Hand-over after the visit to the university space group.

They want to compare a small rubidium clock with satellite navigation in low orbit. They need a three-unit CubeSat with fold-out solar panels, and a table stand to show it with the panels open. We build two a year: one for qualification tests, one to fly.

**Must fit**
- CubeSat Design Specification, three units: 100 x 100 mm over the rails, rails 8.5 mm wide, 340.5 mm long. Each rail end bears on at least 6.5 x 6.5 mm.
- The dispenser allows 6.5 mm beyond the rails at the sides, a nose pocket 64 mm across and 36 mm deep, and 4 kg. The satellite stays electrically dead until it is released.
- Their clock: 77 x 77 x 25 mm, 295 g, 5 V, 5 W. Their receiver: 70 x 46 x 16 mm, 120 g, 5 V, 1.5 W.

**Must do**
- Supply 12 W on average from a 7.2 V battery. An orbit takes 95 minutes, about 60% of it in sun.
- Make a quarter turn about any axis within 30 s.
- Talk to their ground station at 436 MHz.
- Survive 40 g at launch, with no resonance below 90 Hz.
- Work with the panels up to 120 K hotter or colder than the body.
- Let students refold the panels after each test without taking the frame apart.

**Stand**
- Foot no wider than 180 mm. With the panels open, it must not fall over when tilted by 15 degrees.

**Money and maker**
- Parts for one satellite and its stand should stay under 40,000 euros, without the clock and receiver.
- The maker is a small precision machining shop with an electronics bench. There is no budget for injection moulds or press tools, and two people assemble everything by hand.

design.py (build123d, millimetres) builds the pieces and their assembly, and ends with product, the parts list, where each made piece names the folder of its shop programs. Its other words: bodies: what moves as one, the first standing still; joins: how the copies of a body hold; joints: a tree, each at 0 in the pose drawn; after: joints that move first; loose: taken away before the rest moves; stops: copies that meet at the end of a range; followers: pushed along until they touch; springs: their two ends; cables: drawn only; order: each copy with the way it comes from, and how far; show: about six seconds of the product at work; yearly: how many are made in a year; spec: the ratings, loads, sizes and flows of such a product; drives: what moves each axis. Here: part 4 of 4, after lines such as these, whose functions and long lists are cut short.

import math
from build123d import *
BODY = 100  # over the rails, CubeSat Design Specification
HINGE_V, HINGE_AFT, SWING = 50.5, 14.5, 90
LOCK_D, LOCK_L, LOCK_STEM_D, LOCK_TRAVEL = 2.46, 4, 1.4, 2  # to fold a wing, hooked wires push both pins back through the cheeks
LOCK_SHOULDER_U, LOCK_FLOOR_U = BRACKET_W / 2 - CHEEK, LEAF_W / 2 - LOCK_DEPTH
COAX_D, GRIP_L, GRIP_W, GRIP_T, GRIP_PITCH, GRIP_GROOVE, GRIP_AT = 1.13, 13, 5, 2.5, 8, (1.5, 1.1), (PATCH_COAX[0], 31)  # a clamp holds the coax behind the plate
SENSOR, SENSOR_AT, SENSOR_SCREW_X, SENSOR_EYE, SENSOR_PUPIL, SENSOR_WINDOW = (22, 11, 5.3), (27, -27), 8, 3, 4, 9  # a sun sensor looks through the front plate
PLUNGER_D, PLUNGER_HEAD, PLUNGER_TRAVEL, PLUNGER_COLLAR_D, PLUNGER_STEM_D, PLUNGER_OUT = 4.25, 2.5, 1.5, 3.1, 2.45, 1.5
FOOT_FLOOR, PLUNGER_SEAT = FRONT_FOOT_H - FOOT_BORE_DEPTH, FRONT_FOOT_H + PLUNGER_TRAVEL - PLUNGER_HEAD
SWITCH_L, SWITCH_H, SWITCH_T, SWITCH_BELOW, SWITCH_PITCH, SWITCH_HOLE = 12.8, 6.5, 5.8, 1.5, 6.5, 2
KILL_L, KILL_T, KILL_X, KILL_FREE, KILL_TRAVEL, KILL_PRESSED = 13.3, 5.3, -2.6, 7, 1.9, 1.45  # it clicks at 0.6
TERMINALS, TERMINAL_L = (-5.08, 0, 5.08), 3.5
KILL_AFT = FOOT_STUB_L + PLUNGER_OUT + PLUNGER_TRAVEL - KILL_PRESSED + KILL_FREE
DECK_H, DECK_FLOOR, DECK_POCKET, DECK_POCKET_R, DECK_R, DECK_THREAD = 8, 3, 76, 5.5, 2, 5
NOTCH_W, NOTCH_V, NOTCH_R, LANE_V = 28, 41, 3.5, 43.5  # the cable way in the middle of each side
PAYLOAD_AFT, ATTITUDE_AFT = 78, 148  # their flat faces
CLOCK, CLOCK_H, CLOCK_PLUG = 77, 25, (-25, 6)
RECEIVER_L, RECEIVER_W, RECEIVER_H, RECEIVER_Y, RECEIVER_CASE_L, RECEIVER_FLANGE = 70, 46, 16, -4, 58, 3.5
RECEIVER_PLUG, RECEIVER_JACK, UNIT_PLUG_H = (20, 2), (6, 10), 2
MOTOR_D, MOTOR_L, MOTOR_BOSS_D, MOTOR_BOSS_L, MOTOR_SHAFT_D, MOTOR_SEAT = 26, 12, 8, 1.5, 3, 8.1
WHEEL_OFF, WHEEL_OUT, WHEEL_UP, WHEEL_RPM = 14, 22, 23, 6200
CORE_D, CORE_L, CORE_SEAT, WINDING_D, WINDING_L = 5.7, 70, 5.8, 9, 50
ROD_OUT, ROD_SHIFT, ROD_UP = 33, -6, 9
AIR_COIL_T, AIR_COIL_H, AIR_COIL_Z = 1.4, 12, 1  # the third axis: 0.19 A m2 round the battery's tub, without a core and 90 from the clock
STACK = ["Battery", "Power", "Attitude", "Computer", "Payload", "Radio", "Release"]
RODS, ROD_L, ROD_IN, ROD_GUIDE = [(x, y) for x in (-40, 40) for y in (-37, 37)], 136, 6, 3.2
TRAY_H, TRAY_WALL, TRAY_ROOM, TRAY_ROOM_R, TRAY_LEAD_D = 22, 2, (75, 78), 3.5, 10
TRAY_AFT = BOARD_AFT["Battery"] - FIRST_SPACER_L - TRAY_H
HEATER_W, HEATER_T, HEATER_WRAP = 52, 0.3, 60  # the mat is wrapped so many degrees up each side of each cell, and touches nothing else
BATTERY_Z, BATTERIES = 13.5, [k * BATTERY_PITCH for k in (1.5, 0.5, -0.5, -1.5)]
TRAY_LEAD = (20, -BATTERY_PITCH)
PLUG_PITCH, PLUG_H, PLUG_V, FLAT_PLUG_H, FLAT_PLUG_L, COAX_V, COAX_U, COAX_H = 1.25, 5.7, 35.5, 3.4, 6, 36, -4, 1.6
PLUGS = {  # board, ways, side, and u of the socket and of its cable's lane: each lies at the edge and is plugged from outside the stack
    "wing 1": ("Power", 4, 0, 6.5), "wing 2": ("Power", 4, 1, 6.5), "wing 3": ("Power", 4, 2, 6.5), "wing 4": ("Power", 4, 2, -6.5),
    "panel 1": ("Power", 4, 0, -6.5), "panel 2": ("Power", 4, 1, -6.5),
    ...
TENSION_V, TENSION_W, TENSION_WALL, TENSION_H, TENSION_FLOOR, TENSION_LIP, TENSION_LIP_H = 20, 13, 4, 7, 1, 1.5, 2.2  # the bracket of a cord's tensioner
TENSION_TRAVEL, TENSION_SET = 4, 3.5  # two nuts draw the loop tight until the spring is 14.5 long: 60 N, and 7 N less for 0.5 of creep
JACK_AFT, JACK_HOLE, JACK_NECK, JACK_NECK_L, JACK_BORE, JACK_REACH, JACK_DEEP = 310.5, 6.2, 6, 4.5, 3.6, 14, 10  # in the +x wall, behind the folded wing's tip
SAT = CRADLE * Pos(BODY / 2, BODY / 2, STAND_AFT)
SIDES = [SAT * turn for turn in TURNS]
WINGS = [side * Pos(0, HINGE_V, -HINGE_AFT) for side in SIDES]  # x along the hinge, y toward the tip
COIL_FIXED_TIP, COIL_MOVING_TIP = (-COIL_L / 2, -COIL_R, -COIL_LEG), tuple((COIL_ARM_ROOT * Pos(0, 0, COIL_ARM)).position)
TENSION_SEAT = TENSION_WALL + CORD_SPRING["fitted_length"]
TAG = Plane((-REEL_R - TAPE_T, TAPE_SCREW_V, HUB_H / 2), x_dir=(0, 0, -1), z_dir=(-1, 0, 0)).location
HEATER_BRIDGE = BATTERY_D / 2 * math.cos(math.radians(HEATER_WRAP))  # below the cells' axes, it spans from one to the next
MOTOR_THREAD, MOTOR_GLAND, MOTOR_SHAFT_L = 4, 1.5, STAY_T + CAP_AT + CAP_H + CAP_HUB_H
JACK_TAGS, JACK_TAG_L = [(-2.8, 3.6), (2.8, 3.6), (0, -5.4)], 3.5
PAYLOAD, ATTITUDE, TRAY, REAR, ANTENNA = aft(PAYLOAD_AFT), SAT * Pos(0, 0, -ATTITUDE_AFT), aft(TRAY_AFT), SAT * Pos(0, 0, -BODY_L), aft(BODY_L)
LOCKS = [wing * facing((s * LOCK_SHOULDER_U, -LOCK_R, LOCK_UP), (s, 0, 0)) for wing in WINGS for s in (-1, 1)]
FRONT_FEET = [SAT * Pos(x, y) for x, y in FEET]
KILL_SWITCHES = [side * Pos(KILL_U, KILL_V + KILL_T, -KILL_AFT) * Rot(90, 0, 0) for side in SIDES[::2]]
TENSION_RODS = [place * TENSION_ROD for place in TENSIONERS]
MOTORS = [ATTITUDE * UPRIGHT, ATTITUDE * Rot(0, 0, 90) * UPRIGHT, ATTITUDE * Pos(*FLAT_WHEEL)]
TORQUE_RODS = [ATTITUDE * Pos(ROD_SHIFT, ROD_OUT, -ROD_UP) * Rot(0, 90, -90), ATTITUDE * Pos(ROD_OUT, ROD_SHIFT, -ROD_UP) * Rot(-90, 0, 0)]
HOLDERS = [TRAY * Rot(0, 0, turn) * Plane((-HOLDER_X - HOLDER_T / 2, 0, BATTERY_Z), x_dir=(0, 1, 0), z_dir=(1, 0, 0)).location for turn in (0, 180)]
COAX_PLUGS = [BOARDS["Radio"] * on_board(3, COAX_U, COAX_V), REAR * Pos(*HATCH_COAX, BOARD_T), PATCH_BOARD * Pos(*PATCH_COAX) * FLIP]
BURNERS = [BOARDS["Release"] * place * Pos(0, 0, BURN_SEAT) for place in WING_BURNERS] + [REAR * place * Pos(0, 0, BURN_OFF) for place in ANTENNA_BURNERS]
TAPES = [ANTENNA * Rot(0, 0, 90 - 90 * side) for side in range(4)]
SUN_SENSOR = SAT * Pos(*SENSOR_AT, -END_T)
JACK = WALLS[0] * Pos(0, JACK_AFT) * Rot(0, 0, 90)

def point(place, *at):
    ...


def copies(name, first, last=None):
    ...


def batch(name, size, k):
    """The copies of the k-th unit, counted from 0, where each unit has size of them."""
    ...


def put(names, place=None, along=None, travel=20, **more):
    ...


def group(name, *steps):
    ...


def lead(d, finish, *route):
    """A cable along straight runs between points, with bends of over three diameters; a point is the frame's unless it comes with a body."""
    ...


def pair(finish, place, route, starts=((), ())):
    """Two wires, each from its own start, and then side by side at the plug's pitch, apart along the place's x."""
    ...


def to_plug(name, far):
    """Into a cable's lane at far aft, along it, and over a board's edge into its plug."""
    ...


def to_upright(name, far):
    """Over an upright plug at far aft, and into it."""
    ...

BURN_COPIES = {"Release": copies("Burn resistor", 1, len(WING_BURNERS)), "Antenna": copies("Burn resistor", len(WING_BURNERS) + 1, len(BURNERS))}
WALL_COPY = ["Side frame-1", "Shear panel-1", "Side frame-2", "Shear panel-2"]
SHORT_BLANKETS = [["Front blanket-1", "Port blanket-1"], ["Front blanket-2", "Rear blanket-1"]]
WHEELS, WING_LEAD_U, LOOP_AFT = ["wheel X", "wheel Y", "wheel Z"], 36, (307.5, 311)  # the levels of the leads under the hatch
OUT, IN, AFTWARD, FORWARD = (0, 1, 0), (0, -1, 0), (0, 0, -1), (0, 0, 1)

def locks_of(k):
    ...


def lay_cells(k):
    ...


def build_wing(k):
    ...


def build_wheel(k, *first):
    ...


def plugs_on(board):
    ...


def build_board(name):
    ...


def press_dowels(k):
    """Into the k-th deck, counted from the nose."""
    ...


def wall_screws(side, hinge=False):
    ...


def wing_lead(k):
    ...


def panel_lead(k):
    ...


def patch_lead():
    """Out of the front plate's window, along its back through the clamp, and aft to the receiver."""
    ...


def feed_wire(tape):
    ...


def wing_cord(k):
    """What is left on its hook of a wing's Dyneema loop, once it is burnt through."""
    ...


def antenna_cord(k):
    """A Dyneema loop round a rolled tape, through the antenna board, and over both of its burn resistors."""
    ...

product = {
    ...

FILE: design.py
    "stops": [
        *[stop for k in range(4) for stop in ({"joint": f"wing {k + 1}", "at": 0, "between": [f"Hinge leaf-{k + 1}", f"Hinge bracket-{k + 1}"]},
                                              {"joint": f"wing {k + 1}", "at": -SWING, "between": [f"Tie post-{2 * k + 1}", WALL_COPY[k]]})],
        *[{"joint": lock, "at": at, "between": [pin, f"{name}-{k + 1}"]} for k in range(4) for lock, pin in zip(locks_of(k), batch("Lock pin", 2, k))
          for at, name in ((0, "Hinge bracket"), (LOCK_TRAVEL, "Hinge leaf"))],
        *[{"joint": f"plunger {n}", "at": at, "between": [f"{name}-{n}", f"Front foot-{n}"]} for n in range(1, 5) for at, name in ((0, "Plunger clip"), (PLUNGER_TRAVEL, "Foot plunger"))],
        *[{"joint": f"tensioner {n}", "at": at, "between": [f"Cord hook-{n}", f"Cord bracket-{n}"]} for n in range(1, 5) for at in (0, TENSION_TRAVEL)],
    ],
    "followers": [
        *[{"joint": f"separation switch {n}", "between": [f"Separation switch button-{n}", f"Foot plunger-{n}"], "toward": -1} for n in (1, 2)],
        *[{"joint": f"wing switch {n}", "between": [f"Wing switch button-{n}", f"Tie post-{2 * n}"], "toward": -1} for n in range(1, 5)],
    ],

    "springs": [
        *[{"copy": f"Hinge spring-{k + 1}", "from": ["frame", point(wing, *COIL_FIXED_TIP)], "to": [f"wing {k + 1}", point(wing, *COIL_MOVING_TIP)]} for k, wing in enumerate(WINGS)],
        *[{"copy": spring, "from": [f"wing {k + 1}", point(place, 0, 0, LOCK_FLOOR_U - LOCK_SHOULDER_U)], "to": [lock, point(place, 0, 0, -LOCK_L)]}
          for k in range(4) for lock, spring, place in zip(locks_of(k), batch("Lock spring", 2, k), LOCKS[2 * k:])],
        *[{"copy": f"Plunger spring-{k + 1}", "from": ["frame", point(foot, 0, 0, FOOT_FLOOR)], "to": [f"plunger {k + 1}", point(foot, 0, 0, PLUNGER_SEAT)]} for k, foot in enumerate(FRONT_FEET)],
        *[{"copy": f"Cord spring-{k + 1}", "from": ["frame", point(rod, 0, 0, TENSION_WALL)], "to": [f"tensioner {k + 1}", point(rod, 0, 0, TENSION_SEAT)]} for k, rod in enumerate(TENSION_RODS)],
    ],
    "drives": [{"joint": wheel, "by": [f"Motor stator-{k + 1}", f"Motor rotor-{k + 1}"], "rated": 0.002, "peak": 0.0025, "speed": 6 * WHEEL_RPM} for k, wheel in enumerate(WHEELS)],
    # Supply rails
    #   SOLAR   14.4 V, 0.5 A from each wing through its own plug, two wings to each charger of the power board; a converter lifts the body panels' 7 V into the first
    #   SHORE   15 V, limited to 0.5 A, from the service socket into the second charger
    #   PACK    7.2 V, 4 A in at most: the chargers feed it whenever there is sun, unless the pull pin is in. Four 18650 cells hang on it behind a 5 A fuse, a shunt, the protection
    #           switch and a charge switch, which two thermistors open outside 0 to 40 C; the cells can still give current, and the wings still feed heater and loads
    #   VBAT    7.2 V, 3.2 A: PACK through three switches in series, each with its own contact: pull pin and plunger 2 in the plus, plunger 1 in the return
    #   +5V     2.9 A with all loads on, from a 4 A converter that starts at 6.2 V; PACK, VBAT and +5V run through the bus connectors. Each board, wheel and payload takes +5V through
    #           a limiter that latches off, and each board makes its own 3.3 V. A watchdog on VBAT stops the converter for 0.2 s when the computer is silent, which clears the latches
    # Loads and sensors
    #   wheels X, Y, Z   +5V, 0.4 A each at peak: a 0.75 A limiter, speed, direction and tacho on the attitude board, a six-way lead each
    #   torque rods      +5V, 40 mA each, and torque coil, 0.1 A: three H-bridges behind a 0.5 A resettable fuse on the attitude board, a two-way lead each
    #   burn resistors   VBAT, 0.5 A for 15 s at most, one at a time: a main and a spare bank of MOSFETs on the release board, eight-way lead from a 1 A electronic fuse on the
    #                    computer board, four-way lead on to the antenna board
    #   wing switches    inputs of the release board; separation switches and pull pin: two wires each to the battery board
    #   battery heater   VBAT, 0.45 A, with its thermistors: 0.75 A electronic fuse and MOSFET on the battery board, six-way lead
    #   volts and amperes of the pack and of each charger: three monitors on the computer's I2C bus; sun sensor: the same bus, four-way lead
    #   sun cells: in the wing, panel and service leads, through the bus to the attitude and computer boards
    #   service socket   SHORE, the pack's voltage and the three controllers' programming lines: eight-way lead to the computer board
    #   clock 1 A, receiver 0.3 A   +5V: limiters of 1.5 and 0.5 A on the payload board, a six-way lead each; patch board to receiver and radio to antenna board: coax
    # Leads are laced in their lanes, taped where they pass an edge, and staked with epoxy on both sides of a hinge; a lead of four to eight wires is one round cable
    "cables": [
        *[wing_lead(k) for k in range(4)],
        *[panel_lead(k) for k in range(2)],
        *[wire for k, switch in enumerate(KILL_SWITCHES) for wire in pair("red plastic", SIDES[1], to_plug(f"switch {k + 1}", 37),  # common and normally closed
          [[point(switch, x, y, KILL_T / 2) for y in (-SWITCH_BELOW - TERMINAL_L, KILL_AFT - far)] for x, far in zip(TERMINALS[::2], (37.5, 36))])],
        *pair("red plastic", SIDES[1], to_plug("pull pin", LOOP_AFT[0]),  # the socket's tip spring is on the earth side of its break contact
              [[point(JACK, *tag, -JACK_DEEP - JACK_TAG_L - z) for z in (0, 2.5)] for tag in JACK_TAGS[:2]]),
        lead(1.2, "white plastic", point(SUN_SENSOR, 0, 0, -SENSOR[2] - UNIT_PLUG_H), point(SAT, *SENSOR_AT, -37), *to_plug("sun sensor", 37)),
        lead(1.4, "grey plastic", point(TRAY, *TRAY_LEAD, BATTERY_Z - HEATER_BRIDGE - HEATER_T), point(TRAY, *TRAY_LEAD, -5), *to_plug("heater", TRAY_AFT - 5)),
        *[lead(1.4, "grey plastic", point(motor, 0, MOTOR_D / 2 + MOTOR_GLAND, -MOTOR_L / 2), point(motor, 0, 19.5, -MOTOR_L / 2), point(motor, 14, 19.5, 0),
               *to_plug(wheel, ATTITUDE_AFT - DECK_FLOOR - WHEEL_UP - 19.5)) for wheel, motor in zip(WHEELS[:2], MOTORS)],
        lead(1.4, "grey plastic", point(MOTORS[2], 0, MOTOR_D / 2 + MOTOR_GLAND, -MOTOR_L / 2), point(MOTORS[2], 0, 21, -MOTOR_L / 2), *to_plug("wheel Z", ATTITUDE_AFT + MOTOR_L / 2)),
        *[wire for rod, side in (("rod X", SIDES[1]), ("rod Y", SIDES[0]))
          for wire in pair("copper", side, [point(side, PLUGS[rod][3], ROD_OUT + WINDING_D / 2, -ATTITUDE_AFT - ROD_UP), *to_plug(rod, ATTITUDE_AFT + ROD_UP)])],
        *pair("copper", SIDES[2], [point(SIDES[2], PLUGS["coil Z"][3], TRAY_ROOM[0] / 2 + TRAY_WALL + AIR_COIL_T, -TRAY_AFT - AIR_COIL_H), *to_plug("coil Z", TRAY_AFT + AIR_COIL_H)]),
        lead(1.4, "grey plastic", point(SAT, *CLOCK_PLUG, CLOCK_H + UNIT_PLUG_H - PAYLOAD_AFT), point(SAT, *CLOCK_PLUG, -45), *to_plug("clock", 45)),
        lead(1.4, "grey plastic", point(PAYLOAD, *RECEIVER_PLUG, DECK_FLOOR + RECEIVER_H + UNIT_PLUG_H), point(PAYLOAD, *RECEIVER_PLUG, 27), *to_plug("receiver", PAYLOAD_AFT + 27)),
        lead(1.4, "grey plastic", *to_plug("release out", LOOP_AFT[0])[::-1], *to_upright("release in", LOOP_AFT[0])),
        patch_lead(), *[feed_wire(tape) for tape in TAPES],
        # The hatch's three leads lie in loops, so that it can be lifted 60 and unplugged
        lead(1.2, "white plastic", *to_upright("burn out", LOOP_AFT[1])[::-1], *[point(SAT, -30, y, -LOOP_AFT[1]) for y in (-26, 29)], *to_upright("burn in", LOOP_AFT[1])),
        lead(1.4, "grey plastic", *to_plug("service out", LOOP_AFT[0])[::-1], point(SAT, 22, 0, -LOOP_AFT[0]), point(SAT, 22, -29, -LOOP_AFT[1]), *to_upright("service in", LOOP_AFT[1])),
        lead(COAX_D, "grey plastic", point(COAX_PLUGS[0], 0, 3, COAX_H), point(COAX_PLUGS[0], 0, LANE_V - COAX_V, COAX_H), point(SIDES[3], COAX_U, LANE_V, -LOOP_AFT[0]),
             *[point(REAR, 13, y, DECK_H) for y in (-28, 26)], point(COAX_PLUGS[1], 0, 29, COAX_H), point(COAX_PLUGS[1], 0, 3, COAX_H)),
        *[wing_cord(side) for side in range(4)], *[antenna_cord(k) for k in range(4)],  # knotted cords that carry no current
    ],
    "order": [  # the harness is plugged into the stack before that goes into the frame; the leads of nose and pull pin follow through the open +y side
        group("payload", put("Payload deck-1"), *press_dowels(0), put("Atomic clock-1", SAT, FORWARD), put(copies("Clock screw", 1, 4), SAT, AFTWARD),
              put("Navigation receiver-1", SAT, AFTWARD), put(copies("Receiver screw", 1, 4), SAT, AFTWARD, 30)),
        *[group(f"torque rod {n}", put(f"Rod core-{n}"), put(f"Rod winding-{n}", in_place="wound"),
                *[put(saddle, TORQUE_RODS[n - 1], (0, 0, s)) for s, saddle in zip((-1, 1), batch("Rod saddle", 2, n - 1))]) for n in (1, 2)],
        *[group(WHEELS[k], *build_wheel(k, put(f"Wheel bracket-{k + 1}"))) for k in range(2)],
        group("attitude", *build_wheel(2, put("Attitude deck-1"), *press_dowels(1)), put("@torque rod 1", SAT, AFTWARD), put("@torque rod 2", SAT, AFTWARD), put(copies("Saddle screw", 1, 4), SAT, FORWARD),
              put("@wheel X", SAT, FORWARD, 50), put("@wheel Y", SAT, FORWARD, 50), put(copies("Bracket screw", 1, 4), SAT, FORWARD, 50)),
        group("pack", put("Middle strap-1"), *[put(cell, TRAY, (1, 0, 0)) for cell in copies("Battery cell", 1, 4)], put(copies("End strap", 1, 2), TRAY, (1, 0, 0)),
              put("Battery heater-1", TRAY, AFTWARD), *[put(f"Cell holder-{k + 1}", holder, AFTWARD, 10) for k, holder in enumerate(HOLDERS)]),
        group("stack", put("Battery tray-1"), *press_dowels(2), put("Torque coil-1", in_place="wound"), put("@pack", TRAY, FORWARD, 30), put(copies("Holder screw", 1, 4), TRAY, FORWARD),
              put(copies("Stack rod", 1, 4), TRAY, FORWARD), put(copies("Short spacer", 1, 4), TRAY, FORWARD, ROD_L), *[step for name in STACK for step in build_board(name)]),
        group("antenna", put("Antenna deck-1"), *[put(f"Tape insert-{k + 1}", tape * TAG, FORWARD) for k, tape in enumerate(TAPES)], put(copies("Antenna tape", 1, 4), in_place="wound"),
              *[put(f"{part}-{k + 1}", tape * TAG, FORWARD) for k, tape in enumerate(TAPES) for part in ("Feed tag", "Tape washer", "Tape screw")]),
        group("hatch", put("Antenna board-1"), put([*plugs_on("Antenna"), "Coax plug-2", *BURN_COPIES["Antenna"]], SAT, FORWARD), put("Service socket-1", SAT, AFTWARD),
              put("@antenna", SAT, AFTWARD), put(copies("Antenna screw", 1, 4), SAT, FORWARD)),
        group("port wall", put(WALL_COPY[0]), put("Pull pin socket-1", JACK, AFTWARD), put("Socket nut-1", JACK, FORWARD)),
        *[group(f"foot switch {k + 1}", put(f"Switch mount-{k + 1}"), put([f"Separation switch{part}-{k + 1}" for part in ("", " button", " terminals")], side, OUT),
                put(batch("Switch screw", 2, k), side, OUT)) for k, side in enumerate(SIDES[::2])],
        group("patch", put("Patch board-1"), put("Coax plug-3", SAT, AFTWARD), put("Patch antenna-1", SAT, FORWARD)),
        group("nose", put("Front plate-1"), put(copies("Front foot", 1, 4), SAT, FORWARD), put(copies("Plunger spring", 1, 4), SAT, FORWARD), put(copies("Foot plunger", 1, 4), SAT, FORWARD),
              put(copies("Plunger clip", 1, 4), SAT, (1, 0, 0), 6), put(copies("Switch shim", 1, 2), SAT, AFTWARD),
              put("@foot switch 1", SAT, AFTWARD), put("@foot switch 2", SAT, AFTWARD), put(copies("Mount screw", 1, 4), SAT, FORWARD),
              put("@patch", SAT, FORWARD), put(copies("Patch screw", 1, 4), SAT, FORWARD), put("Radome-1", SAT, FORWARD), put(copies("Radome screw", 1, 3), SAT, AFTWARD),
              put("Coax clamp-1", SAT, AFTWARD), put(copies("Clamp screw", 1, 2), SAT, AFTWARD),
              put("Sun sensor-1", SAT, AFTWARD), put(copies("Sensor screw", 1, 2), SAT, AFTWARD)),
        *[step for k in range(4) for step in build_wing(k)],
        *[group(f"body panel {k + 1}", put(f"Panel board-{k + 1}"), *lay_cells(k + 4)) for k in range(2)],
        *[group(f"winged wall {k + 1}", put(WALL_COPY[k]), put(f"@wing {k + 1}", SAT, FORWARD, 40), wall_screws(k, hinge=True)) for k in (1, 3)],
        group("satellite", put(WALL_COPY[2]), *[put(unit, SIDES[0], OUT, BODY) for unit in ("@attitude", "@payload", "@stack")], put("Rear plate-1", SAT, AFTWARD, 30),
              wall_screws(2), put("@port wall", SIDES[0], OUT), wall_screws(0),
              *[step for k in (0, 2) for step in (put(f"@wing {k + 1}", SAT, FORWARD, 40), wall_screws(k, hinge=True))],
              put("@nose", SAT, FORWARD, 30), put(batch("Front plate screw", 2, 0) + batch("Front plate screw", 2, 2), SAT, FORWARD),
              *[step for k in (3, 1) for step in (put(f"@winged wall {k + 1}", SIDES[k], OUT), wall_screws(k), put(batch("Front plate screw", 2, k), SAT, FORWARD))],
              put("@hatch", SAT, AFTWARD), put(copies("Hatch screw", 1, 4), SAT, AFTWARD), put("Nose blanket-1", SAT, FORWARD, 30),
              *[step for k in range(2) for step in (put(f"@body panel {k + 1}", SIDES[k], OUT), put(batch("Panel screw", 4, k), SIDES[k], OUT),
                                                    put(SHORT_BLANKETS[k], SIDES[k], OUT), put(f"Long blanket-{k + 1}", SIDES[k + 2], OUT))],
              put("Pull pin-1", JACK, FORWARD)),
        group("stand top", put("Stand head-1"), put("Stand cradle-1", Location(), FORWARD)),
        group("stand", put("Stand tube-1"), put("Tube plug-1", Location(), AFTWARD, 30), put("@stand top", Location(), FORWARD, 40),
              put("Stand base-1", Location(), AFTWARD, 40), put("Base washer-1", Location(), AFTWARD), put("Base screw-1", Location(), AFTWARD, 35)),
        put("@stand"), put("@satellite", Location(), FORWARD, 30),
        put(["Cradle screw-1", "Cradle screw-3"], SIDES[2], OUT), put(["Cradle screw-2", "Cradle screw-4"], SIDES[3], OUT),
    ],
    "show": [
        {"move": {lock: LOCK_TRAVEL for k in range(4) for lock in locks_of(k)}, "seconds": 0.2},
        {"move": {**{f"wing {n}": -SWING for n in range(1, 5)}, **{f"plunger {n}": PLUNGER_TRAVEL for n in range(1, 5)}, **{f"tensioner {n}": TENSION_SET for n in range(1, 5)}}, "seconds": 1.6},
        {"move": {f"plunger {n}": 0 for n in range(1, 5)}, "seconds": 0.5},
        *[{"move": {f"{joint} {n}": 0 for joint in ("tensioner", "wing") for n in opposite}, "seconds": 1} for opposite in ((1, 3), (2, 4))],
        {"move": {lock: 0 for k in range(4) for lock in locks_of(k)}, "seconds": 0.2},
        {"move": {wheel: 1440 for wheel in WHEELS}, "seconds": 1.5, "steady": True},
    ],
    "spec": {
        "grams": 3500 + 6600,
        "volts": 7.2, "watts": 12, "hot": {"Battery heater-1": 40, **dict.fromkeys(copies("Burn resistor", 1, len(BURNERS)), 250)},  # a resistor is on for 15 s, once
        "loads": [{"joint": f"wing {n}", "newton_metres": 2.6} for n in range(1, 5)],  # the blow with which a wing meets its stop; twelve times its own weight on the ground
    },
}
